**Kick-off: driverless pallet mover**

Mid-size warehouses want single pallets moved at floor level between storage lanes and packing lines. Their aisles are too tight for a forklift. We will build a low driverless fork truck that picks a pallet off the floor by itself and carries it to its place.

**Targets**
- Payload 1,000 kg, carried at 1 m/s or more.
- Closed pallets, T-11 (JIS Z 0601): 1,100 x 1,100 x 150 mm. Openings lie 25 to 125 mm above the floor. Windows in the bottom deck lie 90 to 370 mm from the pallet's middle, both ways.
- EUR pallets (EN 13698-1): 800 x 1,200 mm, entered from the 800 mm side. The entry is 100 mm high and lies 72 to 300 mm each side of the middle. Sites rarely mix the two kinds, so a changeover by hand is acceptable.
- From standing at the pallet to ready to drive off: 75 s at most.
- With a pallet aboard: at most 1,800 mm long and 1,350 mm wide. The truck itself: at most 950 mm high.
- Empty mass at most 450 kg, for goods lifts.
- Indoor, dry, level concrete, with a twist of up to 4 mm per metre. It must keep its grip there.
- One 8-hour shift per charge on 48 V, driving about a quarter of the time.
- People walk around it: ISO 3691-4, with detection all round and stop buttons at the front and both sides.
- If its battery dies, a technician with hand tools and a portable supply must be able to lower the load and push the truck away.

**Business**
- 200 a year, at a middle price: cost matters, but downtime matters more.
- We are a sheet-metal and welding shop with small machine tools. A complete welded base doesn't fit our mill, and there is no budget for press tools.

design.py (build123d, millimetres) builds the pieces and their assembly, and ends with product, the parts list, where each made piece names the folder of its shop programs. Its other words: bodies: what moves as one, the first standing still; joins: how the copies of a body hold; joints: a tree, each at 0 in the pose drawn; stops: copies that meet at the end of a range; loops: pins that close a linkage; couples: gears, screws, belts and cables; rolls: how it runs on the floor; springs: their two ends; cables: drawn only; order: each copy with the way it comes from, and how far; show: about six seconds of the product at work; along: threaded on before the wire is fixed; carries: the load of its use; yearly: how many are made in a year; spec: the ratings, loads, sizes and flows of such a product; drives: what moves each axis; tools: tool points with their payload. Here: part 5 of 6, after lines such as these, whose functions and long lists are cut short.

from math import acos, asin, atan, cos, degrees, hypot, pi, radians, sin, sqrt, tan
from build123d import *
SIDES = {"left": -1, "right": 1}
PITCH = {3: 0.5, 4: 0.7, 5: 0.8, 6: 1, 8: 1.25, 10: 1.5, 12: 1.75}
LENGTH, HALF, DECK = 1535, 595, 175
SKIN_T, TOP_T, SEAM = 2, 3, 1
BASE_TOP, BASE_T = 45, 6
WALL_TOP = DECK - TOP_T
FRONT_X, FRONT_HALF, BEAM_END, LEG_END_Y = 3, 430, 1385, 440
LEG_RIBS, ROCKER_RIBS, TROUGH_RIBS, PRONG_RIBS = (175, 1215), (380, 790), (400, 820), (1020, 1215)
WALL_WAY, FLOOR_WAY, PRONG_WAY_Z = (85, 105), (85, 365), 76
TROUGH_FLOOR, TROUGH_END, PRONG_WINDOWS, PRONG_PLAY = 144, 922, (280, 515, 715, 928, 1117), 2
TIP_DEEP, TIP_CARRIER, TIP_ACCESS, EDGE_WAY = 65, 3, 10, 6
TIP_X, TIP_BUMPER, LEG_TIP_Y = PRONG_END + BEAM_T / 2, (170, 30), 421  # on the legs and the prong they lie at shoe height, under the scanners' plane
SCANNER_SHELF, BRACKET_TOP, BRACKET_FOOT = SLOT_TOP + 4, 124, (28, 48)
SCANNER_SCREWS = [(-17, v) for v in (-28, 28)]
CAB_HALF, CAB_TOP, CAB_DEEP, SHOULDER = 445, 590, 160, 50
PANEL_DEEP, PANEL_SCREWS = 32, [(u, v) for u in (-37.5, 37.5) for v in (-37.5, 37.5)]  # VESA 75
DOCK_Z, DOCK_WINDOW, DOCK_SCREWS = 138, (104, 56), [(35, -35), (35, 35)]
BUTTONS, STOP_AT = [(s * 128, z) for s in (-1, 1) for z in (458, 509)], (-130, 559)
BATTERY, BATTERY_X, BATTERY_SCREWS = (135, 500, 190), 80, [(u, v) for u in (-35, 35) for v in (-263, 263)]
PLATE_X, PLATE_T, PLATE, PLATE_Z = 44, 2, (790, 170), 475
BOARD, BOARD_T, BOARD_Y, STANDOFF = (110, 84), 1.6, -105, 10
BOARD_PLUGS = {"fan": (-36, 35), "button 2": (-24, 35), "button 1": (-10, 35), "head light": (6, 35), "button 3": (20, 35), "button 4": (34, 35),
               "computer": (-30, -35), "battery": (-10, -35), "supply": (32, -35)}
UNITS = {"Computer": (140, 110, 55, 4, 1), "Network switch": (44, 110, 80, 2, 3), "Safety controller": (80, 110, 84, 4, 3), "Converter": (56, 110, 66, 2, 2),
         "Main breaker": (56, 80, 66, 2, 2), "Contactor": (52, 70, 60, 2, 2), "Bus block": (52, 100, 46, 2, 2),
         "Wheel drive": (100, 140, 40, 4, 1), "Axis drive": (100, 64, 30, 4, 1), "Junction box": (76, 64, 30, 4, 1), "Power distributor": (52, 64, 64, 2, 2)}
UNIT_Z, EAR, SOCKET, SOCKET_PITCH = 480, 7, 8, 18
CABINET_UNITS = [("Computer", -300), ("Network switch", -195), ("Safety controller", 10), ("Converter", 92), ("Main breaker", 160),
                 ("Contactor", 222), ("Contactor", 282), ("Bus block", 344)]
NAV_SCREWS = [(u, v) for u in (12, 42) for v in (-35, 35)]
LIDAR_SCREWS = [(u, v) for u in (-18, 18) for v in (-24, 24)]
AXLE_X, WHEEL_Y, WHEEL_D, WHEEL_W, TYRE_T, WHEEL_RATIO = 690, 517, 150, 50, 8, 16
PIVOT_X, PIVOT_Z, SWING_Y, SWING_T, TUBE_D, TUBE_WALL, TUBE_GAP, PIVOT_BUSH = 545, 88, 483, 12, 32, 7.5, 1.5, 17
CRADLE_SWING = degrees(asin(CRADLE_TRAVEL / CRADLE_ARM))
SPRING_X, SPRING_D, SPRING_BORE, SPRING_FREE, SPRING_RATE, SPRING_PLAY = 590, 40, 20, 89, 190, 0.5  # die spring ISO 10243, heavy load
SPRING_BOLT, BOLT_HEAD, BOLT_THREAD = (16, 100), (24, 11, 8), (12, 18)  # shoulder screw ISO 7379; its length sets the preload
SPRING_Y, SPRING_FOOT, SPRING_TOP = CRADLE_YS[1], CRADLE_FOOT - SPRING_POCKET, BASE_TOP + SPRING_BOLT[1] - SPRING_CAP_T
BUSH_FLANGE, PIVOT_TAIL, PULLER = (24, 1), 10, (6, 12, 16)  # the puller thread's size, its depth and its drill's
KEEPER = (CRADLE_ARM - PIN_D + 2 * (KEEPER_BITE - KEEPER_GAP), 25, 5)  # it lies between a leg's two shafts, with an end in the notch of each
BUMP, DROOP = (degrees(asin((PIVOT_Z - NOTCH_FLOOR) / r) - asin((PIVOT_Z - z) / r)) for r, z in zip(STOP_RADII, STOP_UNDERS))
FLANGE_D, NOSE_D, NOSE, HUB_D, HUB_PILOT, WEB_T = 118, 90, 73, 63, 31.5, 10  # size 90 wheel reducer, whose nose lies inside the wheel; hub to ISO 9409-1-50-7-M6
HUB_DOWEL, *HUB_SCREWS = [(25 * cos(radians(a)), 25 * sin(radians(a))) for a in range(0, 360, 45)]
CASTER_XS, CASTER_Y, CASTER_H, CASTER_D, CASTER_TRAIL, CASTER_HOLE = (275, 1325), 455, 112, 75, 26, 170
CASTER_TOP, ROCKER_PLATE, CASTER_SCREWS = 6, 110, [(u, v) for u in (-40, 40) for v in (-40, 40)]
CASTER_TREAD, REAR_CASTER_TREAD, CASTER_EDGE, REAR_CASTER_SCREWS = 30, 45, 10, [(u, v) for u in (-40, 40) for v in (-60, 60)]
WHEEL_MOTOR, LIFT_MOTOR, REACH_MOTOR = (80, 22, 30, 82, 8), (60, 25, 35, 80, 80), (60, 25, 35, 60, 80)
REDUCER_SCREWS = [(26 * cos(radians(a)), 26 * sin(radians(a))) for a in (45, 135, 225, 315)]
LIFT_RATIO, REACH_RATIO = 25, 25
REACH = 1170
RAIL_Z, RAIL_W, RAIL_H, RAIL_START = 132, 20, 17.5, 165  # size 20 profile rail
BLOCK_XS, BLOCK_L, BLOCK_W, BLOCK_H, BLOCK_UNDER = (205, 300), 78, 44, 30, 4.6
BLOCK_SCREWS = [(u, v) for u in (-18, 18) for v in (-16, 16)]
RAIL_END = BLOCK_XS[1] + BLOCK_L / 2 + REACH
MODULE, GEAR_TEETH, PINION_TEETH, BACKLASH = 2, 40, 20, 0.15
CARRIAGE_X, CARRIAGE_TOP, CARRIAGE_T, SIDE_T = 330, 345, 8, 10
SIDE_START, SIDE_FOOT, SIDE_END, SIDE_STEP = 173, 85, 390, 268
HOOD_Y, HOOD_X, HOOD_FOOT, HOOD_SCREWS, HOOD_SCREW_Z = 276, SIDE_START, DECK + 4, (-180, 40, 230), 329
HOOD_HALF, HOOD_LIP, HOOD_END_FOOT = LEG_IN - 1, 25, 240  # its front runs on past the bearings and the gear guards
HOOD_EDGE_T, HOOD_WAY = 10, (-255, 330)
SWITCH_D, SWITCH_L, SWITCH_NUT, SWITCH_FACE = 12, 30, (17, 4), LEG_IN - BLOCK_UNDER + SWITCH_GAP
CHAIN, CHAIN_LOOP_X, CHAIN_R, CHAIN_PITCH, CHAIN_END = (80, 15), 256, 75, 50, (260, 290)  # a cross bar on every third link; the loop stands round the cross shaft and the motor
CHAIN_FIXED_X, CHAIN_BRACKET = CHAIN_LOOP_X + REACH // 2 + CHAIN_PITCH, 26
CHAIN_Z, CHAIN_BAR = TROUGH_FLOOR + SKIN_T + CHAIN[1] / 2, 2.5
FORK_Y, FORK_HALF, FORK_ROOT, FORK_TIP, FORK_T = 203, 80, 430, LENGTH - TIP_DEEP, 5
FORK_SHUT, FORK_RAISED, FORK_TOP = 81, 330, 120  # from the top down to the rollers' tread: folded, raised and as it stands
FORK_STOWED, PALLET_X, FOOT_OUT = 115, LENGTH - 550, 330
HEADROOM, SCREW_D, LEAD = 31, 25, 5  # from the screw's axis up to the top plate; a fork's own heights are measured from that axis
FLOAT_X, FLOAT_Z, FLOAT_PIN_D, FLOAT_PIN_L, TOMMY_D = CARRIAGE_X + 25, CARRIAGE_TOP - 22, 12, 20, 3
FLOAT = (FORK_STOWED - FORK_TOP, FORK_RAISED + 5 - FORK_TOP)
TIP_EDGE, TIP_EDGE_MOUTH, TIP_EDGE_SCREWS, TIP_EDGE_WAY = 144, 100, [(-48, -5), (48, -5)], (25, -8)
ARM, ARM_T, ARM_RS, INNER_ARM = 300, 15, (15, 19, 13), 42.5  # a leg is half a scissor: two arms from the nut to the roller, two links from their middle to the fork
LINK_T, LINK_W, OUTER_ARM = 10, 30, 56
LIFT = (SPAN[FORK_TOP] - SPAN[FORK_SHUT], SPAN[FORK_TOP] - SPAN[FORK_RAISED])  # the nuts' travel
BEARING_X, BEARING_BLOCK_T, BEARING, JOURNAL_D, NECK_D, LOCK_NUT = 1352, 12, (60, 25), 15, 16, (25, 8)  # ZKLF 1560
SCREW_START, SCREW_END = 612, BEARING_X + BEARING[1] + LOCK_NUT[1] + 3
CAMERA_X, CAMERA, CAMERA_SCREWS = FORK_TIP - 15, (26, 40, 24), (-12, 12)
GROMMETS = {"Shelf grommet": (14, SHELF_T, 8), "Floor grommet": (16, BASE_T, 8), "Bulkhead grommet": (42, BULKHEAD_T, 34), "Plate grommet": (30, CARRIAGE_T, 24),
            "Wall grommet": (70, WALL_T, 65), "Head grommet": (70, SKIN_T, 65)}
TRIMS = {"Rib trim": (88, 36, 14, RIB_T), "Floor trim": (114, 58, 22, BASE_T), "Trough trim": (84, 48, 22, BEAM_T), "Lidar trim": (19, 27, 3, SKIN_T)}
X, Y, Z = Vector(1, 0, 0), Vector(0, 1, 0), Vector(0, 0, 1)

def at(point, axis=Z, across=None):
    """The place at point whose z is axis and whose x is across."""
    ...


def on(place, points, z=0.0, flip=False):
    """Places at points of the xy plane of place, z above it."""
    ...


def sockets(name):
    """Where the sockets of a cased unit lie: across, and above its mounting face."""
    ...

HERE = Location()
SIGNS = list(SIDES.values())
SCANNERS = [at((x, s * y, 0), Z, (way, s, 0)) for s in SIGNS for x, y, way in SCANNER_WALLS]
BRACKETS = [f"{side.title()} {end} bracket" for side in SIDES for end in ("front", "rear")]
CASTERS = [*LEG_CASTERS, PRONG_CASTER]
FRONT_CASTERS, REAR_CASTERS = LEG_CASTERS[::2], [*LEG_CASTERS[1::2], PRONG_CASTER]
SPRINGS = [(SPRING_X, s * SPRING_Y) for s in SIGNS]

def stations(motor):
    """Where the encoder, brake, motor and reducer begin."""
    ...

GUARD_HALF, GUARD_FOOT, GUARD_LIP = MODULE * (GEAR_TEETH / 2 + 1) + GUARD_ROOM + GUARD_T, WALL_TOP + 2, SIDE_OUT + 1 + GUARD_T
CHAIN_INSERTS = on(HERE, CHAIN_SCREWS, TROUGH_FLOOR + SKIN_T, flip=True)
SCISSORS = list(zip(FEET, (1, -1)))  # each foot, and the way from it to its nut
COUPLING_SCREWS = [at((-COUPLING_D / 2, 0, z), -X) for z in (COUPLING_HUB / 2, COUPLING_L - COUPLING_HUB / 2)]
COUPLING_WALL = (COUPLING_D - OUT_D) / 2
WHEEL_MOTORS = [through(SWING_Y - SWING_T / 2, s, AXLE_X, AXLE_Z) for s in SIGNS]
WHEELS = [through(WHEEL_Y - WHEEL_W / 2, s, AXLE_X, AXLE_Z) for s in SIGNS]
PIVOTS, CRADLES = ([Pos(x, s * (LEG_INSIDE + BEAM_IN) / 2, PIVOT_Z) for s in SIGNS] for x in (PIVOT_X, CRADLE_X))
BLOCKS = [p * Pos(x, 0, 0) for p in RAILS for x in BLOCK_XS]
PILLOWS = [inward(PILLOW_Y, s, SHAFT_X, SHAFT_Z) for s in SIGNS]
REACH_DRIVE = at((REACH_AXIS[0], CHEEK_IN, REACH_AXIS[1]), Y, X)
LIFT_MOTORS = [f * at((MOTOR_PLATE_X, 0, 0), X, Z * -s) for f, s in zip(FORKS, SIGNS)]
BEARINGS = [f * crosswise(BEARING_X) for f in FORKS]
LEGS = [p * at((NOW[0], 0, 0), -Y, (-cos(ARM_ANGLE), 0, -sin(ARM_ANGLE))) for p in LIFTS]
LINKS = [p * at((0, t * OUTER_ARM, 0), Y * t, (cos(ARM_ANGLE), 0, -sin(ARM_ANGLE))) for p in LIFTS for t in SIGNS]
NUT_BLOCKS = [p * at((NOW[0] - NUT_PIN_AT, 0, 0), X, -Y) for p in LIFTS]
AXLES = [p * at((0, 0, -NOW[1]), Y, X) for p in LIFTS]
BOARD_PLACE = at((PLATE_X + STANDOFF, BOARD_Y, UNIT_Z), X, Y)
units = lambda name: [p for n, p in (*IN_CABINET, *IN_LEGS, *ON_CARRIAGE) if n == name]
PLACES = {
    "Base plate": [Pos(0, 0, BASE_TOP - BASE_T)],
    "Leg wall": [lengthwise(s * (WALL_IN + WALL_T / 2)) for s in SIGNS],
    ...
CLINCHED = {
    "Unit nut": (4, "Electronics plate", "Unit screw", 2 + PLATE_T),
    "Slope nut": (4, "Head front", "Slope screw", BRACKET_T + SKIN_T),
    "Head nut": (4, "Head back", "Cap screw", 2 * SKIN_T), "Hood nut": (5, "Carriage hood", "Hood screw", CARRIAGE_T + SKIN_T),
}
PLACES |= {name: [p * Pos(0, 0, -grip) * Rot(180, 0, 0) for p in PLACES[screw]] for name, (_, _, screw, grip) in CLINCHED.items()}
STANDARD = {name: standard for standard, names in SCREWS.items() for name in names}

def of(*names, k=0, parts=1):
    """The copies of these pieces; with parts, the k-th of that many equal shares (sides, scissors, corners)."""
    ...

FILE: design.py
def of_caster(n, *parts):
    """The copies of these parts of the n-th caster; the last caster is the prong's."""
    kind, places = ("Rear caster", REAR_CASTERS) if CASTERS[n] in REAR_CASTERS else ("Caster", FRONT_CASTERS)
    return of(*(f"{kind} {part}" for part in parts), k=places.index(CASTERS[n]), parts=len(places))


def place_of(copy):
    name, _, n = copy.rpartition("-")
    return PLACES[name][int(n) - 1]


def xyz(v):
    return [round(c, 4) + 0.0 for c in Vector(v)]


def put(copies, way=Z, travel=200):
    return {"put": copies, "from": xyz(way), "travel": travel}


def led(copies, *path):
    """A step along several straight moves, from the copies' place outward."""
    return {"put": copies, "path": [xyz(move) for move in path]}


def fit(copies, travel=45, axis=Z):
    """Steps that bring each copy in from its own axis: screws, pins, bushes and clips."""
    ways = {copy: xyz((place_of(copy) * Pos(axis)).position - place_of(copy).position) for copy in copies}
    return [put([c for c in copies if ways[c] == list(way)], way, travel) for way in dict.fromkeys(map(tuple, ways.values()))]


def group(name, steps, way=Z, travel=200):
    return [{"group": name, "steps": steps}, put(["@" + name], way, travel)]


def first(copies):
    return {"put": copies}


def joined(how, these, those):
    return [[a, b, how] for a in these for b in those]


def paired(how, these, those):
    """Each of these with the one of those whose share it is."""
    return [[a, those[n * len(those) // len(these)], how] for n, a in enumerate(these)]


def tapped(places, d, deep, pitch=None, male=False):
    return [{"male": male, "d": d, "pitch": pitch or PITCH[d], "from": xyz(p.position), "to": xyz((p * Pos(0, 0, -deep)).position)} for p in places]


def made(material, finish, *names):
    return {name: {"folder": name.lower().replace(" ", "_"), "material": material, "finish": finish} for name in names}


def bought(name, what, finish, grams, material="steel", **more):
    return {name: {"bought": what, "finish": finish, "material": material, "grams": grams, **more}}


def gear_motor(axis, what, grams, output, reducer_threads, output_threads):
    looks = {"encoder": "black plastic", "brake": "blackened steel", "motor": "black paint", "rotor": "steel", "reducer": "aluminium", output: "steel"}
    threads = {"reducer": reducer_threads, output: output_threads}
    return {f"{axis} {part}": {"bought": what, "finish": look, "material": "steel", "grams": g, "threads": threads.get(part, [])} for (part, look), g in zip(looks.items(), grams)}


def hinge(name, on_body, moves, place, axis=Y, **more):
    return {"name": name, "type": "hinge", "on": on_body, "moves": moves, "at": xyz(place.position), "axis": xyz(axis), **more}


def slide(name, on_body, moves, place, axis, travel, **more):
    return {"name": name, "type": "slide", "on": on_body, "moves": moves, "at": xyz(place.position), "axis": xyz(axis), "range": list(travel), **more}


WHITE, BLACK, ZINC = "#f2f5f5 paint", "#17181a paint", "zinc steel"
S355, DC01 = "structural steel S355", "steel DC01"
BUTTON_THREAD = tapped([HERE], 22, 16, pitch=1, male=True)
FACE_THREADS = tapped(on(HERE, REDUCER_SCREWS), 5, 11)
CASTER = "twin wheel swivel caster, 75 mm polyurethane, 400 kg"
WIDE_CASTER = f"twin wheel swivel caster, {CASTER_D} x {REAR_CASTER_TREAD} mm polyurethane, 600 kg"
GUIDE = f"profile rail guide size 20, {RAIL_END - RAIL_START:g} long, with two sealed blocks without preload"
BALL_SCREW = "ball screw 25 x 5, right and left hand, ends machined, with two flange nuts"
NAVIGATION = "navigation laser scanner, 360 degrees, 24 V 10 W"
LIDAR_UNIT = "3D lidar, 360 x 59 degrees, 24 V 7 W"
TOUCH = "touch panel, 7 inch, 24 V 6 W, with bezel gasket"
STOP = "emergency stop button 22 mm, latching, two NC contacts"
CHARGE = "charging socket 60 V 30 A, two contacts"
THRUST = "two-way angular contact thrust bearing ZKLF 1560, 15 x 60 x 25, sealed, 17.9 kN"
BREAKER = "two-pole DC circuit breaker and isolator switch 80 A, with a 10 A fused tap and a lockable door handle"
REACH_SERVO = "servo gear motor 48 V 200 W with brake, hand release, encoder and 25:1 planetary reducer"
LIFT_SERVO = "servo gear motor 48 V 400 W with brake, hand release, absolute encoder and 25:1 planetary reducer"
RESIN = "steel-filled epoxy replication resin, cast in place"
CUSHION = f"{TIP_DEEP} deep with 40 of stroke, on an aluminium carrier, two channels"
PILLOW = "pillow block bearing KP004, 20 mm bore"
DRAG = f"drag chain 15 x 80, bend radius {CHAIN_R}, {CHAIN_FIXED_X + CHAIN_END[0] - 2 * CHAIN_LOOP_X + pi * CHAIN_R:.0f} long between its end brackets, the fixed one with brass inserts"

pieces = {
    **made(S355, BLACK, "Base plate", "Leg wall", "Outer beam", "Leg rib", "Leg end", "Slot wall", "Tip plate", "Caster plate", "Prong plate", "Corner gusset", "Front wall", "Bulkhead", "Cabinet floor",
           "Prong wall", "Trough rib", "Prong rib", "Prong end", "Rocker rib", "Swing arm", "Pivot tube", "Rocker plate", "Cradle tube", "Cradle cheek", "Spring seat", "Spring anchor"),
    **made("mild steel S235", BLACK, "Bumper rim"),
    **made(DC01, WHITE, "Left skirt", "Right skirt", "Left hood", "Right hood", "Slot cheek", "Chain trough", "Cabinet face", "Cabinet wrap",
           "Battery cover", "Service door", "Stop cup", "Head side", "Head front", "Head back", "Head shelf", "Head cap", "Lidar bracket"),
    **made(DC01, WHITE, "Left front bracket", "Right front bracket"), **made(DC01, BLACK, "Left rear bracket", "Right rear bracket"),
    **made("mild steel S235", WHITE, "Plate post", "Head foot", "Back strip"),
    **made(S355, WHITE, "Leg top", "Prong cover", "Fork top", "Fork bar", "Fork heel", "Fork nose", "Foot boss", "Bearing block"),
    **made("acrylic", "#0c0d14 plastic", "Console", "Dock panel"),
    **made("galvanised steel DX51D", ZINC, "Electronics plate", "Panel clamp"),
    **made(DC01, "#3c3e42 paint", "Carriage hood", "Hood cheek", "Left guard", "Right guard", "Guard cheek"),
    **made(S355, "#3c3e42 paint", "Carriage plate"),
    **made(S355, "#9a9da0 paint", "Carriage side", "Floating side", "Carriage cheek", "Fork lug", "Bearing shelf"),
    **made(S355, ZINC, "Chain shelf", "Scissor arm", "Inner brace", "Scissor link", "Motor plate", "Screw hanger", "Pivot keeper"),
    **made(S355, "blackened steel", "End stop"),
    **made("steel C45", "blackened steel", "Rack", "Gear", "Pinion", "Cross shaft", "Stop collar", "Wheel rim", "Hub dowel", "Spring cap"),
    **made("alloy steel 42CrMo4", "blackened steel", "Pivot shaft", "Arm pin", "Foot pin", "Roller axle", "Float pin", "Nut pin", "Nut block"),
    **made("phosphor bronze", "bronze", "Block sleeve", "Nut guide"),
    **made("acetal (POM)", "#2a2a2c plastic", "Fork roller"),
    **made("TPU", "#1c1c1e plastic", "Tyre"),
    **made("rubber NR", "black rubber", "End pad"),
    **made("FR4", "green", "IO board"),

    **gear_motor("Wheel", "servo gear motor 48 V 750 W with 6 N m brake, encoder and 16:1 planetary reducer", (200, 700, 1900, 600, 2000, 1300), "hub", [],
                 tapped(on(HERE, HUB_SCREWS, NOSE + 8), 6, 13)),
    **gear_motor("Lift", LIFT_SERVO, (120, 450, 1000, 320, 850, 130), "output", FACE_THREADS, []), **bought("Lift lever", LIFT_SERVO, "blackened steel", 45),
    **gear_motor("Reach", REACH_SERVO, (120, 450, 700, 250, 850, 130), "output", FACE_THREADS, []), **bought("Brake lever", REACH_SERVO, "blackened steel", 90),
    **bought("Caster top", CASTER, ZINC, 850), **bought("Caster fork", CASTER, ZINC, 950), **bought("Caster wheels", CASTER, "#d9a017 plastic", 450, "polyurethane"),
    **bought("Rear caster top", WIDE_CASTER, ZINC, 1040), **bought("Rear caster fork", WIDE_CASTER, ZINC, 990), **bought("Rear caster wheels", WIDE_CASTER, "#d9a017 plastic", 680, "polyurethane"),
    **bought("Rail", GUIDE, "steel", 2950), **bought("Rail block", GUIDE, "steel", 300, threads=tapped(on(HERE, BLOCK_SCREWS, BLOCK_H), 5, 8)),
    **bought("Ball screw", BALL_SCREW, "steel", 2500, threads=tapped([Pos(0, 0, SCREW_END)], JOURNAL_D, SCREW_END - BEARING_X - BEARING[1] + 2, pitch=1, male=True)),
    **bought("Ball nut", BALL_SCREW, "steel", 380),
    **bought("Coupling", "Oldham coupling 38 x 52, steel hubs with keyed 14 mm bores, bronze slider, 60 N m", "blackened steel", 370, threads=tapped(COUPLING_SCREWS, 5, COUPLING_WALL)),
    **bought("Hanger bush", "wrapped PTFE-lined plain bush 20 x 23 x 15", "bronze", 11, "bronze"),
    **bought("Pivot bush", f"wrapped PTFE-lined flanged bush 16 x 18 x {PIVOT_BUSH}, flange {BUSH_FLANGE[0]}", "bronze", 8, "bronze"),
    **bought("Wheel spring", f"die spring ISO 10243 red {SPRING_D} x {SPRING_BORE}, free length {SPRING_FREE}, {SPRING_RATE} N/mm", "#b3261e paint", 370, "spring steel"),
    **bought("Spring bolt", f"socket shoulder screw ISO 7379 {SPRING_BOLT[0]} x {SPRING_BOLT[1]}, M{BOLT_THREAD[0]}", "blackened steel", 210, threads=tapped([HERE], *BOLT_THREAD, male=True)),
    **bought("Left seat", RESIN, "#1b1c1e plastic", 400, "epoxy"), **bought("Right seat", RESIN, "#1b1c1e plastic", 400, "epoxy"), **bought("Block bed", RESIN, "#1b1c1e plastic", 7, "epoxy"),
    **bought("Bearing inner", THRUST, "steel", 100), **bought("Bearing outer", THRUST, "steel", 330),
    **bought("Lock nut", "self-locking shaft nut M15 x 1", "blackened steel", 15, threads=tapped([Pos(0, 0, LOCK_NUT[1])], JOURNAL_D, LOCK_NUT[1], pitch=1)),
    **bought("Pillow block", PILLOW, "zinc", 120, "zinc"), **bought("Pillow ring", PILLOW, "steel", 60, threads=tapped([at((15, 0, 15.5), X)], 5, 5)),
    **bought("Drag chain", DRAG, "#2c3236 plastic", 430, "PA6", threads=tapped(CHAIN_INSERTS, 4, CHAIN[1])), **bought("Chain end", DRAG, "#2c3236 plastic", 40, "PA6"),
    **bought("Bumper", "safety edge 15 x 18, self-adhesive, two channels", "black rubber", 650, "rubber EPDM"),
    **bought("Tip bumper", f"foam safety bumper {TIP_BUMPER[0]} x {TIP_BUMPER[1]}, {CUSHION}", "black rubber", 110, "rubber EPDM"),
    **bought("Tip edge", f"foam safety bumper for a fork's tip, {TIP_EDGE} wide, {CUSHION}", "black rubber", 110, "rubber EPDM"),
    **bought("Hood edge", f"pressure-sensitive safety mat {2 * HOOD_HALF} x {CARRIAGE_TOP - HOOD_FOOT} x {HOOD_EDGE_T}, cut to outline, self-adhesive, two channels", "black rubber", 600, "rubber EPDM"),
    **bought("Side edge", f"miniature safety edge 10 x 10, {GUARD_FOOT - SIDE_FOOT} long, self-adhesive, two channels", "black rubber", 10, "rubber EPDM"),
    **bought("Home buffer", "self-adhesive rubber buffer 12 x 40 x 6", "black rubber", 3, "rubber NR"),
    **{name: {"bought": f"wrapped PTFE-lined plain bush 16 x 18 x {long}", "finish": "bronze", "material": "bronze", "grams": 0.4 * long}
       for name, long in (("Link bush", LINK_T), ("Arm bush", ARM_T), ("Cheek bush", SWING_T))},
    **{name: {"bought": f"cable grommet for a {hole} mm hole in a {wall} mm wall", "finish": "black rubber", "material": "rubber EPDM"} for name, (hole, wall, _) in GROMMETS.items()},
    **{name: {"bought": f"edge trim for a {wall} mm wall, cut to length", "finish": "black rubber", "material": "rubber EPDM"} for name, (*_, wall) in TRIMS.items()},
    **bought("Key", "parallel key DIN 6885 A 5 x 5 x 22", "steel", 4),
    **bought("Gear pin", "spring pin ISO 8752 6 x 36", "blackened steel", 5), **bought("Collar pin", "spring pin ISO 8752 6 x 45", "blackened steel", 6),
    **bought("Front light", "flexible LED light bar 24 V 3 W, 200 long", "#bdf7ee plastic", 25, "silicone"),
    **bought("Rear light", "flexible LED light bar 24 V 3 W, 170 long", "#bdf7ee plastic", 22, "silicone"),
    **bought("Head light", "LED light bar 24 V 2 W, green", "#4fe8c4 plastic", 15, "PC"),
    **bought("Corner scanner", "safety laser scanner 80 x 80 x 95, IEC 61496 type 3, PL d, two OSSD outputs, switched fields, 24 V 6 W", "#0b0e1c plastic", 500, "PC",
             threads=tapped(on(HERE, SCANNER_SCREWS, SCANNER_SHELF, flip=True), 4, 10)),
    **bought("Navigation scanner", NAVIGATION, "#23263a plastic", 650, "aluminium", threads=tapped(on(HERE, NAV_SCREWS, flip=True), 5, 10)),
    **bought("Scanner window", NAVIGATION, "#b0122a plastic", 120, "PC"), **bought("Scanner lid", NAVIGATION, "black plastic", 30, "PC"),
    **bought("Lidar", LIDAR_UNIT, "aluminium", 230, "aluminium", threads=tapped(on(HERE, LIDAR_SCREWS, flip=True), 3, 7)), **bought("Lidar dome", LIDAR_UNIT, "#0a1a26 plastic", 35, "PC"),
    **bought("Touch panel", TOUCH, "#3b5278 plastic", 600, "ABS", threads=tapped(on(HERE, PANEL_SCREWS, -PANEL_DEEP - SKIN_T, flip=True), 4, 9)),
    **bought("Touch glass", TOUCH, "#aab8cc plastic", 50, "glass"),
    **bought("Push button", "push button 22 mm, 24 V", "stainless steel", 30, threads=BUTTON_THREAD),
    **bought("Release button", "hold-to-run push button 22 mm, 24 V 3 A", "stainless steel", 30, threads=BUTTON_THREAD),
    **bought("Service socket", "two-pole panel socket 22 mm, 24 V 3 A", "black plastic", 20, "PA6", threads=BUTTON_THREAD),
    **bought("Power button", "latching push button 22 mm, 60 V", "stainless steel", 30, threads=BUTTON_THREAD),
    **bought("Start button", "push button 22 mm, 24 V, lit green", "#c8f5e4 plastic", 30, threads=BUTTON_THREAD),
    **bought("Stop button", STOP, "black plastic", 35, "PA6", threads=BUTTON_THREAD), **bought("Stop knob", STOP, "#cc1230 plastic", 12, "PC"),
    **bought("Stop disc", "emergency stop legend disc 54 mm", "#e8cf6a plastic", 3, "PVC"),
    **bought("Button nut", "panel nut M22 x 1", "steel", 6, threads=tapped([Pos(0, 0, 4)], 22, 4, pitch=1)),
    **bought("Charge socket", CHARGE, "#252b45 plastic", 300, "PA6-GF30 V0", threads=tapped([at((y, DOCK_WINDOW[1] / 2, FRONT_X - x), Y) for x, y in DOCK_SCREWS], 5, 12)),
    **bought("Charge contact", CHARGE, "dark grey metal", 10, "copper"),
    **bought("Battery", "LiFePO4 battery pack 48 V 40 Ah with BMS protection, thermistor, 100 A fuse, on-off input and switched charge port", "#27405f paint", 21000),
    **bought("Computer", "fanless industrial computer 24 V 30 W with wireless and inertial sensor", "aluminium", 1100, "aluminium"),
    **bought("Network switch", "Ethernet switch 24 V 5 W, 8 ports with passive power", "dark grey paint", 400),
    **bought("Safety controller", "safety controller 24 V 8 W, two channels, PL d", "#e6c21c plastic", 450, "PC V0"),
    **bought("Converter", "DC-DC converter 48 V to 24 V 10 A, fused", "aluminium", 600, "aluminium"),
    **bought("Main breaker", BREAKER, "light grey plastic", 300, "PA6 V0"), **bought("Isolator handle", BREAKER, "black plastic", 30, "PA6 V0"),
    **bought("Contactor", "DC contactor 48 V 100 A, 24 V coil", "black plastic", 350, "PA6 V0"),
    **bought("Bus block", "distribution block 48 V 125 A with two 25 A fuses, a 40 A fuse and inrush limiter", "grey plastic", 250, "PA6 V0"),
    **bought("Wheel drive", "servo drive 48 V 25 A, 60 A peak, 24 V logic, CAN, safe torque off and limited speed, brake output with a 24 V override input", "#2a2c30 paint", 600, "aluminium"),
    **bought("Axis drive", "servo drive 48 V 15 A, 40 A peak, 24 V logic, CAN, safe torque off and limited speed, brake output, dynamic brake", "#2a2c30 paint", 280, "aluminium"),
    **bought("Junction box", "junction box with eight keyed sockets, two-channel safety inputs and an Ethernet switch, 24 V 3 W", "grey plastic", 150, "PA6 V0"),
    **bought("Power distributor", "fused power distributor 48 V 60 A, with three 15 A time-lag outlets", "grey plastic", 220, "PA6 V0"),
    **bought("Fan", "fan 80 x 25, 24 V 2 W", "black plastic", 80, "PBT"),
    **bought("Reach switch", "inductive proximity switch M12 x 1, flush, 4 mm range, 24 V", "nickel", 20, "brass", threads=tapped([Pos(0, 0, SWITCH_L)], SWITCH_D, SWITCH_L, pitch=1, male=True)),
    **bought("Switch nut", "lock nut M12 x 1, 17 across flats", "nickel", 4, "brass", threads=tapped([Pos(0, 0, SWITCH_NUT[1])], SWITCH_D, SWITCH_NUT[1], pitch=1)),
    **bought("Lift switch", "flat inductive proximity switch, 4 mm range, 24 V", "#d9771c plastic", 12, "PBT"),
    **bought("Fork camera", "depth camera with Ethernet, 24 V 3 W", "black plastic", 60, "aluminium", threads=tapped(on(HERE, [(4, v) for v in CAMERA_SCREWS], flip=True), 4, 9)),
    **{name: {"bought": "DIN6799 12"} for name in ("Arm clip", "Foot clip")}, "Roller clip": {"bought": "DIN6799 9"},
    "Standoff": {"bought": f"STANDOFF M3x{STANDOFF}"}, "Fan nut": {"bought": "ISO4032 M4"}, "Heel nut": {"bought": "ISO4032 M8"},
    **{name: {"bought": f"CLINCH M{d}"} for name, (d, *_) in CLINCHED.items()},
    **{name: {"bought": standard} for name, standard in STANDARD.items()},
}
pieces["Rail screw"]["finish"] = pieces["Prong screw"]["finish"] = pieces["Slope screw"]["finish"] = pieces["Float screw"]["finish"] = "blackened steel"
pieces["Door nut"], pieces["Cradle bush"] = pieces["Button nut"], pieces["Pivot bush"]

SERVO = ("encoder", "brake", "motor", "reducer")
servo = lambda axis: [f"{axis} {part}" for part in SERVO]
REACH_TURNS = 360 / (pi * MODULE * GEAR_TEETH)  # degrees of the cross shaft for each mm

bodies = {
    "frame": of("Base plate"),
    "carriage": of("Carriage plate", "Carriage side", "Floating side", "Carriage cheek", "Fork lug", "Bearing shelf", "Carriage hood", "Hood cheek", "Hood screw", "Hood nut", "Hood edge", "Side edge",
                   "Rail block", "Block bed", "Block screw", "Block sleeve", "Sleeve screw", "Pillow block", "Pillow screw", *servo("Reach"), "Brake lever", "Reach motor screw",
                   "Axis drive", "Power distributor", "Carriage unit screw", "Chain shelf", "Shelf screw", "Chain end", "Chain end screw", "Float pin", "Float screw", "Heel screw", "Heel nut",
                   "Plate grommet", "Left guard", "Right guard", "Guard cheek", "Guard screw") + ["Junction box-3"],
    "cross shaft": of("Cross shaft", "Gear", "Gear pin", "Pillow ring", "Pillow set screw"),
    "reach pinion": of("Pinion", "Pinion set screw", "Reach output"),
    "reach rotor": of("Reach rotor"),
}
joints = [
    slide("reach", "frame", "carriage", BLOCKS[0], X, (0, REACH)),
    hinge("cross shaft", "carriage", "cross shaft", PILLOWS[1]),
    hinge("reach pinion", "carriage", "reach pinion", REACH_DRIVE),
    hinge("reach rotor", "carriage", "reach rotor", REACH_DRIVE * Pos(0, 0, stations(REACH_MOTOR)[3])),
]
couples = [
    {"follows": "cross shaft", "drive": "reach", "ratio": REACH_TURNS, "between": ["Gear-1", "Rack-1"]},
    {"follows": "reach pinion", "drive": "cross shaft", "ratio": -GEAR_TEETH / PINION_TEETH, "between": ["Pinion-1", "Gear-3"]},
    {"follows": "reach rotor", "drive": "reach pinion", "ratio": REACH_RATIO, "between": ["Reach rotor-1", "Reach output-1"], "unit": True},
]
# The reach and lift switches drop their drives to creep speed and low torque before these stops meet.
stops = [{"joint": "reach", "at": 0, "between": ["Rail block-1", "Home buffer-1"]}, {"joint": "reach", "at": REACH, "between": ["Rail block-2", "End pad-1"]}]
# The scanners' fields grow with the speed and stop the robot before it touches. Stopping ways are taken at 2 m/s2, after 30 ms to react.
# The slots leave a wedge unseen along each side (360 deep) and before the cabinet (270); at the fork end the two views meet 20 beyond the cushions.
# A wedge can be entered only through a field. So a field that was broken at a wedge's edge locks wheels, reach and lifts, and its reading free again does not unlock them:
# that takes the start button, pressed by someone who sees the wedges empty, and who then walks out through the front field while the buzzer sounds.
# It docks, and pulls away from a locked stop, at 40 mm/s: it stops in 1.6 mm, of the 2 that the thin bumper has left once it has switched.
# Forks first, the rear fields are muted only within the pallet's outline. There the tips' cushions guard: 31.5 mm from 0.3 m/s, 23 from the reach's 250 mm/s, of the 35 that they have left.
# The carriage closes its last 500 mm to the cabinet at a safely limited 50 mm/s: its mat and edges stop it in 2.1 mm, of the 3 that they have left.
# Reach: 0.64 N m (1.9 peak) x 25 x 2 x 0.88 on a pitch radius of 40, at 3000 rpm.
drives = [{"joint": "reach", "by": ["Reach motor-1", "Reach rotor-1"], "rated": 700, "peak": 2000, "speed": 250, "brake": True}]
loops, tools, wheels, springs = [], [], [], []

for k, (side, s) in enumerate(SIDES.items()):
    half = lambda *names: of(*names, k=k, parts=2)
    one = lambda name: half(name)[0]
    cradle, arm, wheel, fork, screw = (f"{side} {name}" for name in ("cradle", "swing arm", "wheel", "fork", "screw"))
    bodies |= {
        cradle: [*half("Cradle tube", "Cradle cheek", "Spring seat", "Cradle bush", "Cheek bush"), one("Pivot shaft")],
        arm: half("Swing arm", "Pivot tube", "Pivot bush", "Rocker plate", *servo("Wheel"), "Flange screw") + of_caster(2 * k, "top") + of("Caster screw", k=2 * k, parts=len(CASTERS)),
        wheel: half("Wheel hub", "Wheel rim", "Tyre", "Hub screw", "Hub dowel"),
        f"{side} wheel rotor": half("Wheel rotor"),
        fork: half("Fork top", "Fork bar", "Fork heel", "Fork nose", "Foot boss", *servo("Lift"), "Lift lever", "Motor plate", "Lift motor screw", "Top screw", "Bearing block", "Bearing outer", "Bearing screw",
                   "Foot pin", "Foot clip", "Lift switch", "Switch screw", "Fork camera", "Camera screw", "Tip edge", "Tip edge screw", "Screw hanger", "Hanger bush", "Nut guide", "Guide screw"),
        screw: half("Ball screw", "Key", "Coupling", "Coupling set screw", "Lift output", "Bearing inner", "Lock nut", "Stop collar", "Collar pin"),
        f"{side} lift rotor": half("Lift rotor"),
    }
    joints += [
        hinge(cradle, "frame", cradle, CRADLES[k], -Y, range=[0, CRADLE_SWING]),
        hinge(f"{side} suspension", cradle, arm, PIVOTS[k], -Y, range=[-DROOP, BUMP]),
        hinge(wheel, arm, wheel, WHEELS[k]),
        hinge(f"{side} wheel rotor", arm, f"{side} wheel rotor", WHEEL_MOTORS[k] * Pos(0, 0, stations(WHEEL_MOTOR)[3])),
        # The fork slides freely on its pins: the floor's push on its legs raises it, and its weight brings it back to the slots' ends.
        slide(f"{side} float", "carriage", fork, Pos(FLOAT_X, s * FORK_Y, FLOAT_Z), Z, FLOAT, after={f"{side} lift": LIFT[0]}),
        hinge(screw, fork, screw, BEARINGS[k] * Pos(0, 0, BEARING[1] / 2), X),
        hinge(f"{side} lift rotor", fork, f"{side} lift rotor", LIFT_MOTORS[k] * Pos(0, 0, stations(LIFT_MOTOR)[3]), X),
    ]
    springs += [{"copy": one("Wheel spring"), "from": ["frame", [*SPRINGS[k], SPRING_TOP]], "to": [cradle, [*SPRINGS[k], SPRING_FOOT]]}]
    stops += [
        *({"joint": cradle, "at": end, "between": [one("Pivot shaft"), one("Outer beam")]} for end in (0, CRADLE_SWING)),
        *({"joint": f"{side} suspension", "at": end, "between": [one("Swing arm"), rib]} for end, rib in zip((BUMP, -DROOP), half("Rocker rib"))),
        *({"joint": f"{side} float", "at": end, "between": [half("Fork bar")[k], one("Float pin")]} for end in FLOAT),
    ]
    couples += [
        {"follows": f"{side} wheel rotor", "drive": wheel, "ratio": WHEEL_RATIO, "between": half("Wheel rotor", "Wheel hub"), "unit": True},
        {"follows": screw, "drive": f"{side} lift", "ratio": 360 / LEAD, "between": [one("Ball screw"), half("Ball nut")[0]], "unit": True},
        {"follows": f"{side} tip nut", "drive": screw, "ratio": LEAD / 360, "between": [half("Ball nut")[1], one("Ball screw")], "unit": True},
        {"follows": f"{side} lift rotor", "drive": screw, "ratio": LIFT_RATIO, "between": half("Lift rotor", "Lift output"), "unit": True},
    ]
    drives += [
        # Wheel: 2.39 N m (7.2 peak) x 16 x 0.94, at 3000 rpm. Under 1,000 kg the tyres grip with 2,800 N, and the brakes alone give 2 m/s2:
        # 0.37 m from the 1.2 m/s that it keeps to when loaded. Forks first, it keeps to 0.3 m/s.
        {"joint": wheel, "by": half("Wheel motor", "Wheel rotor"), "rated": 36, "peak": 107, "speed": 1125, "brake": True},
        # Lift, at the nuts: 1.27 N m x 25 x 0.94 on a lead of 5 at 0.9; the drive limits the peak. Where it meets the closed pallet, 500 kg ask 23 kN; an open one asks 36, and more than rated for its first 4 mm.
        {"joint": f"{side} lift", "by": half("Lift motor", "Lift rotor"), "rated": 33700, "peak": 47000, "speed": 10, "brake": True},
    ]
    tools += [{"on": one("Fork top"), "at": [PALLET_X, s * FORK_Y, FORK_TOP], "payload_kg": 500}]
    wheels += [[wheel, one("Tyre")]]

    for n, (end, (_, way)) in enumerate(zip(("root", "tip"), SCISSORS), 2 * k):
        quarter = lambda *names: of(*names, k=n, parts=4)
        nut, leg, roller = (f"{side} {end} {name}" for name in ("nut", "leg", "roller"))
        lift = f"{side} lift" if end == "root" else nut
        bodies |= {
            nut: quarter("Nut block", "Ball nut", "Nut screw", "Nut pin", "Pin set screw"),
            leg: quarter("Scissor arm", "Arm bush", "Inner brace", "Arm pin", "Arm clip", "Roller axle", "Roller clip"),
            roller: quarter("Fork roller"),
        }
        joints += [slide(lift, fork, nut, NUT_BLOCKS[n], X * -way, LIFT, after={f"{side} float": FORK_RAISED - FORK_TOP}), hinge(leg, nut, leg, LEGS[n]), hinge(roller, leg, roller, AXLES[n])]
        stops += [{"joint": lift, "at": LIFT[0], "between": [*quarter("Ball nut"), one("Ball screw")]}, {"joint": lift, "at": LIFT[1], "between": quarter("Nut block", "Stop collar")}]
        wheels += [[roller, *quarter("Fork roller")]]
        for m in (2 * n, 2 * n + 1):
            link = f"{side} {end} link {m % 2 + 1}"
            bodies[link] = of("Scissor link", "Link bush", k=m, parts=8)
            joints += [hinge(link, fork, link, LINKS[m])]
            loops += [{"between": [link, leg], "at": xyz((LINKS[m] * Pos(ARM / 2, 0, 0)).position), "axis": xyz(Y)}]

for n, corner in enumerate(("left front", "left rear", "right front", "right rear", "middle")):
    swivel, carrier = f"{corner} swivel", corner.replace("front", "swing arm") if "front" in corner else "frame"
    bodies[swivel] = of_caster(n, "fork")
    joints += [hinge(swivel, carrier, swivel, CASTERS[n] * Pos(0, 0, CASTER_H - 18), Z)]
    for m, twin in enumerate(of_caster(n, "wheels"), 1):
        rolls = f"{corner} caster {m}"
        bodies[rolls] = [twin]
        joints += [hinge(rolls, swivel, rolls, place_of(twin) * Pos(0, 0, 20))]
        wheels += [[rolls, twin]]

# Welds are MIG fillets on the frame, forks and carriage, and TIG stitches on the covers.
joins = [
    *joined("weld", of("Leg wall", "Outer beam", "Slot wall", "Tip plate", "Prong end", "Front wall", "Bulkhead", "Prong wall", "Bumper rim", "Spring anchor"), of("Base plate")),
    *paired("weld", of("Leg rib"), of("Leg wall")), *paired("weld", of("Leg rib"), of("Outer beam")), *paired("weld", of("Leg end"), of("Leg wall")),
    *paired("weld", of("Rocker rib"), of("Leg wall")), *paired("weld", of("Rocker rib"), of("Outer beam")),
    *paired("weld", of("Caster plate"), of("Leg wall")), *paired("weld", of("Caster plate"), of("Outer beam")),
    *paired("weld", of("Corner gusset"), of("Outer beam")), *paired("weld", of("Corner gusset"), of("Leg end")),
    *paired("weld", of("Slot wall"), of("Leg wall")), *paired("weld", of("Corner gusset"), of("Slot wall")),
    *joined("weld", of("Front wall", "Bulkhead"), of("Leg wall")), *joined("weld", of("Bulkhead", "Trough rib", "Prong rib", "Prong end", "Prong plate"), of("Prong wall")),
    *joined("weld", of("Front wall", "Bulkhead", "Leg wall"), of("Cabinet floor")),
    *paired("glue", of("Bumper"), of("Bumper rim")), *joined("glue", of("Home buffer"), of("Bulkhead")), *paired("glue", of("End pad"), of("End stop")),
    *joined("glue", of("Hood edge"), of("Carriage hood")), *paired("glue", of("Side edge"), of("Carriage side", "Floating side")),
    *paired("glue", of("Left seat", "Right seat"), of("Leg wall")), *joined("glue", of("Block bed"), of("Carriage side")),
    *paired("weld", of("Left skirt", "Left hood", "Right skirt", "Right hood"), of("Leg top")), *paired("weld", of("Slot cheek"), of("Left hood", "Right hood")),
    *paired("glue", of("Front light", "Rear light"), of("Left hood", "Right hood", "Left skirt", "Right skirt")),
    *joined("weld", of("Chain trough"), of("Prong cover")),
    *(join for k in range(2) for join in joined("rests", of("Leg top", k=k, parts=2), of("Leg wall", "Outer beam", "Leg rib", k=k, parts=2))),
    *(join for name, (_, sheet, *_) in CLINCHED.items() for join in joined("press", of(name), of(sheet))),
    *joined("weld", of("Cabinet face", "Back strip", "Stop cup"), of("Cabinet wrap")), *joined("weld", of("Plate post"), of("Cabinet face")),
    *joined("glue", of("Console", "Dock panel"), of("Cabinet face")), *joined("glue", of("Touch glass"), of("Touch panel")), *joined("press", of("Standoff"), of("Electronics plate")),
    *joined("weld", of("Head foot", "Head front", "Head back", "Head shelf"), of("Head side")), *joined("glue", of("Head light"), of("Head shelf")),
    *paired("weld", of("Pivot tube"), of("Swing arm")), *paired("weld", of("Rocker plate"), of("Swing arm")), *paired("press", of("Hub dowel"), of("Wheel rim")),
    *paired("weld", of("Cradle cheek"), of("Cradle tube")), *paired("weld", of("Spring seat"), of("Cradle cheek")[1::2]),
    *paired("press", of("Cradle bush"), of("Cradle tube")), *paired("press", of("Cheek bush"), of("Cradle cheek")),
    *paired("press", of("Pivot bush"), of("Pivot tube")), *paired("overmould", of("Tyre"), of("Wheel rim")),
    *joined("weld", of("Carriage side", "Floating side", "Carriage cheek", "Fork lug"), of("Carriage plate")), *paired("weld", of("Bearing shelf"), of("Carriage side", "Floating side")),
    *paired("weld", of("Guard cheek"), of("Left guard", "Right guard")), *joined("weld", of("Hood cheek"), of("Carriage hood")),
    *paired("press", of("Gear pin"), of("Gear")), *joined("press", of("Gear pin"), of("Cross shaft")),
    *(join for k in range(4) for join in paired("weld", of("Foot boss", k=k, parts=4), of("Fork bar", k=k // 2, parts=2)[::SCISSORS[k % 2][1]])),
    *(join for k in range(2) for join in joined("weld", of("Fork top", "Fork nose", "Bearing block", k=k, parts=2), of("Fork bar", k=k, parts=2))),
    *paired("weld", of("Bearing block"), of("Fork top")), *paired("weld", of("Fork heel"), of("Fork bar")),
    *(join for k in range(4) for join in joined("weld", of("Scissor arm", k=k, parts=4), of("Inner brace", k=k, parts=4))),
    *paired("press", of("Arm bush"), of("Scissor arm")), *paired("press", of("Link bush"), of("Scissor link")),
    *paired("press", of("Arm pin"), of("Scissor arm")), *paired("press", of("Foot pin"), of("Foot boss")),
    *paired("press", of("Nut pin"), of("Nut block")), *paired("press", of("Hanger bush"), of("Screw hanger")),
    *paired("press", of("Collar pin"), of("Stop collar")), *paired("press", of("Collar pin"), of("Ball screw")),
]


def drive_module(side, k):
    half, out = lambda *names: of(*names, k=k, parts=2), Y * SIDES[side]
    return [
        *group(f"{side} cradle", [
            first(half("Cradle tube")), *fit(half("Cradle cheek")), put(half("Spring seat"), -Z), *fit(half("Cradle bush"), 20, -Z), *fit(half("Cheek bush"), 20)]),
        put(half("Pivot shaft")[1:], out, 300),
        *group(f"{side} drive module", [
            first(half("Swing arm")), put(half("Pivot tube"), -out, 100), put(half("Rocker plate"), -Z),
            put(half("Pivot bush")[:1], -out, 20), put(half("Pivot bush")[1:], out, 20),
            put(half(*servo("Wheel"), "Wheel rotor", "Wheel hub"), -out, 110), *fit(half("Flange screw")),
            *group(f"{side} wheel", [first(half("Wheel rim")), {"put": half("Tyre"), "in_place": "poured"}, *fit(half("Hub dowel"))], out, 90), *fit(half("Hub screw"))]),
        put(half("Pivot shaft")[:1], out, 300), led(half("Pivot keeper"), Z * -KEEPER[1], out * -40, Z * 150), *fit(half("Keeper screw"), 30),
        put(half("Wheel spring")), put(half("Spring cap")), put(half("Spring bolt")),
    ]


def leg_steps(name, n):
    """Two arms welded to their braces, with bushes, pins, links and roller."""
    quarter = lambda *names: of(*names, k=n, parts=4)
    outs = [p.z_axis.direction for p in LINKS[2 * n:2 * n + 2]]
    steps = [first(quarter("Scissor arm")[:1]), put(quarter("Inner brace"), outs[1], 20), put(quarter("Scissor arm")[1:], outs[1], 20)]
    for m, out in enumerate(outs, 2 * n):
        eighth = lambda *names: of(*names, k=m, parts=8)
        steps += [put(eighth("Arm bush"), out, 20), led(eighth("Arm pin"), out * -32, Z * 60),
                  *group(f"{name} link {m % 2 + 1}", [first(eighth("Scissor link")), put(eighth("Link bush"), out, 15)], out, 20)]
    return [*steps, *fit(quarter("Arm clip"), 25, -X), put(quarter("Fork roller"), -Z, 50), *fit(quarter("Roller axle"), 120), *fit(quarter("Roller clip"), 25, -X)]


def fork_steps(side, k):
    """A fork is built lying on its back."""
    half = lambda *names: of(*names, k=k, parts=2)
    screw_set, other_nut = [first(half("Ball screw", "Ball nut"))], half("Ball nut")[1:]
    for n, (end, out) in enumerate((("root", -X), ("tip", X)), 2 * k):
        quarter = lambda *names: of(*names, k=n, parts=4)
        screw_set += [put(quarter("Nut block"), out, 450),
                      {**put(quarter("Nut screw"), -out, 25), "aside": {copy: xyz(out * -100) for copy in other_nut}}]  # the other nut is run back along the screw
        other_nut = quarter("Ball nut", "Nut block", "Nut screw")
    screw_set += [*fit(half("Stop collar"), 180), *fit(half("Collar pin"), 50),
                  *group(f"{side} hanger", [first(half("Screw hanger")), put(half("Hanger bush"), X, 20)], -X, 100), put(half("Key"), Z, 10), put(half("Coupling"), -X, 40)]
    for n, end in enumerate(("root", "tip"), 2 * k):
        screw_set += [*group(f"{side} {end} leg", leg_steps(f"{side} {end}", n), -Z), *fit(of("Nut pin", k=n, parts=4), 35), *fit(of("Pin set screw", k=n, parts=4), 20)]
    return [
        first(half("Fork top")), put(half("Fork bar"), -Z, 350), put(half("Fork heel", "Fork nose", "Bearing block"), -Z, 100), *fit(half("Foot boss"), 20),
        put(half("Lift switch")[:1], -Z, 80), *fit(half("Switch screw")[:2], 80),
        {"group": f"{side} lifting set", "steps": screw_set}, led([f"@{side} lifting set"], X * -50, Z * -150), *fit(half("Foot pin"), 35, -Z), *fit(half("Foot clip"), 25, -X),
        *(led([guide], Y * 7 * t, X * -900) for guide, t in reversed(list(zip(half("Nut guide"), SIGNS * 2)))), *fit(half("Guide screw")),
        led(half("Lift switch")[1:], Y * 20, Z * -100), *fit(half("Switch screw")[2:], 80),
        *group(f"{side} lift motor", [first(half(*servo("Lift"), "Lift lever", "Lift rotor", "Lift output")), put(half("Motor plate"), X, 60), *fit(half("Lift motor screw"))], -X, 300),
        *fit(half("Top screw", "Coupling set screw")),
        *(led(half(*names), X * 45, Z * -100) for names in (("Bearing inner", "Bearing outer"), ("Lock nut",))), *fit(half("Bearing screw")),
        put(half("Fork camera"), X, 50), *fit(half("Camera screw")), put(half("Tip edge"), X, 20), *fit(half("Tip edge screw"), 80),
    ]


def with_nuts(sheet, nut, way):
    """A sheet piece that has its clinch nuts pressed in before it goes on."""
    return group(sheet.lower(), [first(of(sheet)), *fit(of(nut), 10)], way)


head = [
    first(of("Head foot")), *with_nuts("Head front", "Slope nut", -X), *(put([c], Y * s) for c, s in zip(of("Head side"), SIGNS)), put(of("Head shelf"), X),
    *with_nuts("Head back", "Head nut", X), led(of("Lidar trim"), (X + Z) * 6, X * 57 - Y * place_of("Lidar trim-1").position.Y, Z * -160),
    put(of("Head light", "Shelf grommet")), put(of("Navigation scanner", "Scanner window", "Scanner lid")), *fit(of("Navigation screw"), 15), put(of("Head cap"), X), *fit(of("Cap screw")),
    *group("lidar", [first(of("Lidar", "Lidar dome")), put(of("Lidar bracket"), X - Z, 20), *fit(of("Lidar screw"))], Z - X * 2, 100), *fit(of("Slope screw"), 15),
]
cabinet = [
    first(of("Cabinet face")), put(of("Plate post"), X), put(of("Cabinet wrap"), X), *fit(of("Stop cup"), 40, -Z), put(of("Back strip"), X), put(of("Head grommet")),
    *group("head", head), *fit(of("Head screw")), put(of("Console", "Dock panel"), -X), put(of("Touch panel", "Touch glass"), -X), put(of("Panel clamp"), X), *fit(of("Panel screw")),
    put(of("Start button", "Power button", "Push button", "Stop disc"), -X), *(step for n in range(3) for step in fit(of("Stop button", "Stop knob", k=n, parts=3), 70)), *fit(of("Button nut")),
]
electronics = [
    first(of("Electronics plate")), put(of("Standoff", "Unit nut"), -X, 20), put(of("IO board", *dict(CABINET_UNITS), "Isolator handle"), X), *fit(of("Board screw", "Unit screw")),
]
carriage = [
    first(of("Carriage plate")), put(of("Carriage cheek"), -X), put(of("Fork lug"), X), put(of("Carriage side"), -Y), put(of("Floating side"), Y), put(of("Bearing shelf")),
    {"put": of("Block bed"), "in_place": "poured"}, *fit(of("Plate grommet", "Heel screw", "Side edge"), 30), *fit(of("Heel nut"), 30),
    *fit(of("Block sleeve"), 20), *fit(of("Rail block"), 40, -Z), *fit(of("Block screw", "Sleeve screw"), 30),
    put([*of("Axis drive", "Power distributor"), "Junction box-3"], -X), *fit(of("Carriage unit screw"), 15),
    put(of(*servo("Reach"), "Brake lever", "Reach rotor", "Reach output"), -Y, 50), *fit(of("Reach motor screw"), 25), put(of("Chain shelf")), *fit(of("Shelf screw")),
    *(step for k, side in enumerate(SIDES) for step in group(f"{side} fork", fork_steps(side, k), X)), *fit(of("Float pin"), 25, -Z), *fit(of("Float screw"), 25),
]
cross_shaft = [
    first(of("Cross shaft")), put(["Gear-3"], Y), *(put(of("Pillow block", "Pillow ring", k=k, parts=2), Y * s, 90) for k, s in enumerate(SIGNS)),
    *fit(["Gear-1", "Gear-2"], 40, -Z), *fit(of("Gear pin")), *fit(of("Pillow set screw")),
]
order = [
    first(of("Base plate")), put(of("Spring anchor"), -Z), put(of("Bumper rim"), -Z), put(of("Leg wall", "Outer beam", "Prong wall")),
    put(of("Front wall", "Bulkhead", "Leg rib", "Rocker rib", "Leg end", "Slot wall", "Tip plate", "Caster plate", "Prong plate", "Trough rib", "Prong rib", "Prong end")), put(of("Cabinet floor", "Corner gusset")),
    {"put": of("Left seat", "Right seat"), "in_place": "poured"},
    *fit(of("Floor grommet", "Bulkhead grommet", "Wall grommet", "Rib trim", "Floor trim", "Trough trim"), 20),
    put(of("Bumper"), -Z), put(of("Home buffer", "Tip bumper"), X, 20), *fit(of("Tip bumper screw"), 80), put(of("Charge socket", "Charge contact"), -X), *fit(of("Socket screw")),
    *fit(of("Rail"), 30), *fit(of("Rail screw"), 30), put(of("Rack")), *fit(of("Rack screw"), 25), *fit(of("Reach switch")), *fit(of("Switch nut")),
    *(step for k, side in enumerate(SIDES) for step in drive_module(side, k)),
    *(put(of_caster(n, "top", "fork", "wheels"), -Z) for n in range(len(CASTERS))),
    *(led(of("Caster screw")[n:-4:8], Z * -17, Y * v / 4, Z * -110) for n, (_, v) in enumerate(CASTER_SCREWS)),
    *fit([c for n in (1, 3, 4) for c in of("Caster screw", k=n, parts=len(CASTERS))], 130),
    put([*of("Wheel drive"), "Junction box-1", "Junction box-2"]), *fit(of("Leg unit screw")),
    *(step for n, bracket in enumerate(of(*BRACKETS))
      for step in group(f"corner scanner {n + 1}", [first([bracket]), put(of("Corner scanner", k=n, parts=4), Z, 90), *fit(of("Scanner screw", k=n, parts=4), 60)], SCANNERS[n].x_axis.direction)),
    *fit(of("Bracket screw")),
    *group("cabinet", cabinet, Z, 300), *(led([c], Z * 15, Y * -place_of(c).position.Y / 10, X * 200) for c in of("Cabinet screw")),
    put(of("Battery"), X, 200), *fit(of("Battery screw")), *group("electronics", electronics, X), *fit(of("Plate screw")),
    *(step for k, side in enumerate(SIDES) for step in group(f"{side} leg cover", [
        first(of("Leg top", k=k, parts=2)), put(of(f"{side.title()} skirt", f"{side.title()} hood"), -Z), put(of("Slot cheek", k=k, parts=2), -Z),
        put(of("Front light", k=k, parts=2), X - Y * SIDES[side], 20), put(of("Rear light", k=k, parts=2), -X - Y * SIDES[side], 20)])),
    *fit(of("Skirt screw")),
    put(of("Battery cover"), X),
    *group("door", [first(of("Service door")), put(of("Fan"), -X), *fit(of("Fan screw", "Service socket", "Release button")), *fit(of("Fan nut", "Door nut"))], X), *fit(of("Back screw")),
    *group("prong cover", [first(of("Prong cover")), put(of("Chain trough"), -Z)]), *fit(of("Prong screw")),
    *group("carriage", carriage, X, LENGTH - 100),
    {"group": "cross shaft", "steps": cross_shaft}, led(["@cross shaft"], Z * 6, X * -11, Z * 200),
    *fit(of("Pillow screw")), put(of("Pinion"), Y, 40), *fit(of("Pinion set screw"), 12),
    {"put": of("Drag chain"), "in_place": "threaded"}, put(of("Chain end")), *fit(of("Chain screw", "Chain end screw")),
    *(step for k, (side, s) in enumerate(SIDES.items()) for step in group(f"{side} guard", [first(of(f"{side.title()} guard")), put(of("Guard cheek", k=k, parts=2), Y * -s, 60)])),
    *fit(of("Guard screw"), 15), {"group": "carriage hood", "steps": [first(of("Carriage hood")), put(of("Hood cheek"), -Z), *fit(of("Hood nut"), 10), put(of("Hood edge"), -X, 20)]},
    led(["@carriage hood"], Z * 110, X * 30, Z * 100), *fit(of("Hood screw")),
    *(step for k in range(2) for step in group(f"end stop {k + 1}", [first(of("End stop", k=k, parts=2)), put(of("End pad", k=k, parts=2), -X, 10)], X, 40)), *fit(of("End stop screw"), 30),
]

# ---------------------------------------------------------------- cables

def cable(d, colour, *way):
    """A cable round the corners of way. A body's name in way says what carries the corners after it; a number is the next corner's radius."""
    body, corners, radii = "frame", [], {}
    for item in way:
        if isinstance(item, str):
            body = item
        elif isinstance(item, (int, float)):
            radii[len(corners)] = item
        else:
            corners.append((body, Vector(item)))
    ways = [(q - p).normalized() for (_, p), (_, q) in zip(corners, corners[1:])]
    stops = [(*corners[0], ways[0])]
    for n, ((body, p), a, b) in enumerate(zip(corners[1:], ways, ways[1:]), 1):
        cut = radii.get(n, CABLE_BEND * d) * tan(radians(a.get_angle(b)) / 2)
        stops += [(body, p - a * cut, a), (body, p + b * cut, b)]
    stops.append((*corners[-1], ways[-1]))
    stops = [stop for stop, after in zip(stops, [*stops[1:], None]) if not after or (after[1] - stop[1]).length > 0.5]
    return {"d": d, "finish": f"{colour} rubber", "through": [[body, xyz(p), xyz(v)] for body, p, v in stops]}


def socket(unit, place, i, j, z):
    """Two corners: socket i of row j on an upright unit, and the point at the height z in front of it."""
    _, high, _, across, _ = UNITS[unit]
    u, deep = sockets(unit)[j * across + i]
    p = (place * Pos(u, (high / 2 + SOCKET) * (1 if z > place.position.Z else -1), deep)).position
    return [p, Vector(p.X, p.Y, z)]


def unit_at(unit, n=0):
    return lambda i, j, z: socket(unit, units(unit)[n], i, j, z)


def leg_socket(unit, middle, s, end, k, out):
    """Two corners: the k-th socket from inboard at one end of a unit on a leg's floor, and a point out in front of it."""
    _, high, _, _, _ = UNITS[unit]
    u, z = sockets(unit)[k]
    return [Vector(middle[0] + end * (high / 2 + SOCKET + far), s * (middle[1] + u), BASE_TOP + z) for far in (0, out)]


def board_plug(name, out=30):
    return [(BOARD_PLACE * Pos(*BOARD_PLUGS[name], BOARD_T + far)).position for far in (0, out)]


def level(p, z):
    return Vector(Vector(p).X, Vector(p).Y, z)


def from_board(name, z):
    near, far = board_plug(name)
    return [near, far, level(far, z)]


def servo_plugs(place, motor):
    """The power and the encoder socket of a gear motor."""
    rear, brake, stator, _ = stations(motor)
    return (place * Pos(0, motor[0] / 2 + 7, stator + 12)).position, (place * Pos(0, motor[0] / 2 + 6, (rear + brake) / 2)).position


CABLE_BEND = 3.3  # radius over diameter
LOW, HIGH = (368, 382, 391, 399), (560, 568, 574, 580)  # levels of the cable ducts under and over the units
computer, switch, safety, converter, breaker, bus = map(unit_at, ("Computer", "Network switch", "Safety controller", "Converter", "Main breaker", "Bus block"))
contactors = [unit_at("Contactor", n) for n in range(2)]
left_drive, reach_drive, right_drive = (unit_at("Axis drive", n) for n in range(3))
carriage_box, distributor = unit_at("Junction box", 2), unit_at("Power distributor")
POLE_Y, POLE_Z, DOWN_Y, BESIDE_Y = BATTERY[1] / 2 + 14, WALL_TOP + BATTERY[2] - 60, FLOOR_WAY[1] - 12, FLOOR_WAY[1] - 21
pole = lambda s, u, out, z: [(BATTERY_X + u, s * POLE_Y, POLE_Z), (BATTERY_X + u, s * (POLE_Y + out), POLE_Z), (BATTERY_X + u, s * (POLE_Y + out), z)]
FACE_LANE, HEAD_LANE, LOOP_Z = PLATE_X - 18, CAB_TOP + 30, 280
OVER_DRIVES = (321, 325, 332, 339)  # levels of the cables under the carriage's hood


def to_carriage(x, down, z, place, lane, plug):
    """A flat chain cable, 5 thick: down from the cabinet, along the prong, back through its place in the drag chain, and along its lane under the hood to a plug."""
    y, low, upper, turn = 16 * place, PRONG_WAY_Z - 6 * place, CHAIN_Z + 2 * CHAIN_R, TROUGH_END + 25
    rise, past, over = distributor(1, 0, plug[1].Z)[1] + X * 6 * lane
    return [(x, down, z), (x, 0, z), (CAB_DEEP - 20, 0, low), (CAB_DEEP + 20, 0, low), (TROUGH_RIBS[0] - 20, y, PRONG_WAY_Z),
            (turn, y, PRONG_WAY_Z), (turn, y, CHAIN_Z), "carriage", CHAIN_R, (CHAIN_LOOP_X - CHAIN_R, y, CHAIN_Z), CHAIN_R, (CHAIN_LOOP_X - CHAIN_R, y, upper),
            (rise, y, upper), (rise, y, over), *[(rise, past, over)] * bool(lane), *plug[::-1]]


cabinet_cables = [
    # 48 V
    cable(7, "red", *pole(1, 8, 26, LOW[3]), *breaker(1, 0, LOW[3])[::-1]),
    cable(7, "black", *pole(1, -8, 36, LOW[2]), *breaker(0, 0, LOW[2])[::-1]),
    cable(7, "red", *breaker(1, 0, HIGH[0]), *contactors[0](1, 0, HIGH[0])[::-1]),
    cable(7, "red", *contactors[0](0, 0, LOW[3] + 9), *contactors[1](0, 0, LOW[3] + 9)[::-1]),
    cable(7, "red", *contactors[1](1, 0, HIGH[1] - 4), *bus(1, 0, HIGH[1] - 4)[::-1]),
    cable(7, "black", *breaker(0, 0, HIGH[2]), *bus(0, 0, HIGH[2])[::-1]),
    cable(5, "orange", *breaker(0, 1, HIGH[1]), *converter(1, 1, HIGH[1])[::-1]),
    cable(8, "orange", (FRONT_X + 60, -30, DOCK_Z), (BATTERY_X + 16, -30, DOCK_Z), (BATTERY_X + 16, -200, WALL_WAY[1] + 12), (BATTERY_X + 16, -BESIDE_Y, WALL_WAY[1] + 12),
          *pole(-1, 10, BESIDE_Y - POLE_Y, POLE_Z - 60)[::-1]),
    cable(5, "orange", bus(1, 1, 0)[0], *to_carriage(bus(1, 1, 0)[0].X, DOWN_Y, WALL_WAY[1] - 10, 0, 0, distributor(0, 0, OVER_DRIVES[3]))),
    # 24 V, safety and data
    cable(4, "red", *converter(0, 0, HIGH[1]), *safety(3, 0, HIGH[1])[::-1]),
    cable(4, "red", *converter(1, 0, HIGH[2]), *switch(1, 0, HIGH[2])[::-1]),
    cable(4, "red", *converter(0, 1, LOW[1]), *computer(0, 0, LOW[1])[::-1]),
    cable(4, "red", *converter(0, 0, LOW[3]), *from_board("supply", LOW[3])[::-1]),
    *(cable(3, "yellow", *safety(3 - n, 2, LOW[3] + 6 * n), *contactor(1, 1, LOW[3] + 6 * n)[::-1]) for n, contactor in enumerate(contactors)),
    cable(4, "yellow", *safety(0, 2, HIGH[0] + 4), (PLATE_X + 30, STOP_AT[0], HIGH[0] + 4), (35, STOP_AT[0], HIGH[0] + 4)),
    cable(5, "grey", *safety(2, 1, LOW[1]), (WALL_WAY[0] + 16, BESIDE_Y, LOW[1]), *to_carriage(WALL_WAY[0] + 16, BESIDE_Y, WALL_WAY[1] - 20, 1, 2, carriage_box(1, 0, OVER_DRIVES[3]))),
    cable(5, "green", *switch(1, 1, LOW[0] + 4), (WALL_WAY[0] - 7, -BESIDE_Y, LOW[0] + 4), *to_carriage(WALL_WAY[0] - 7, -BESIDE_Y, WALL_WAY[1] - 6, -1, 1, carriage_box(2, 0, OVER_DRIVES[3]))),
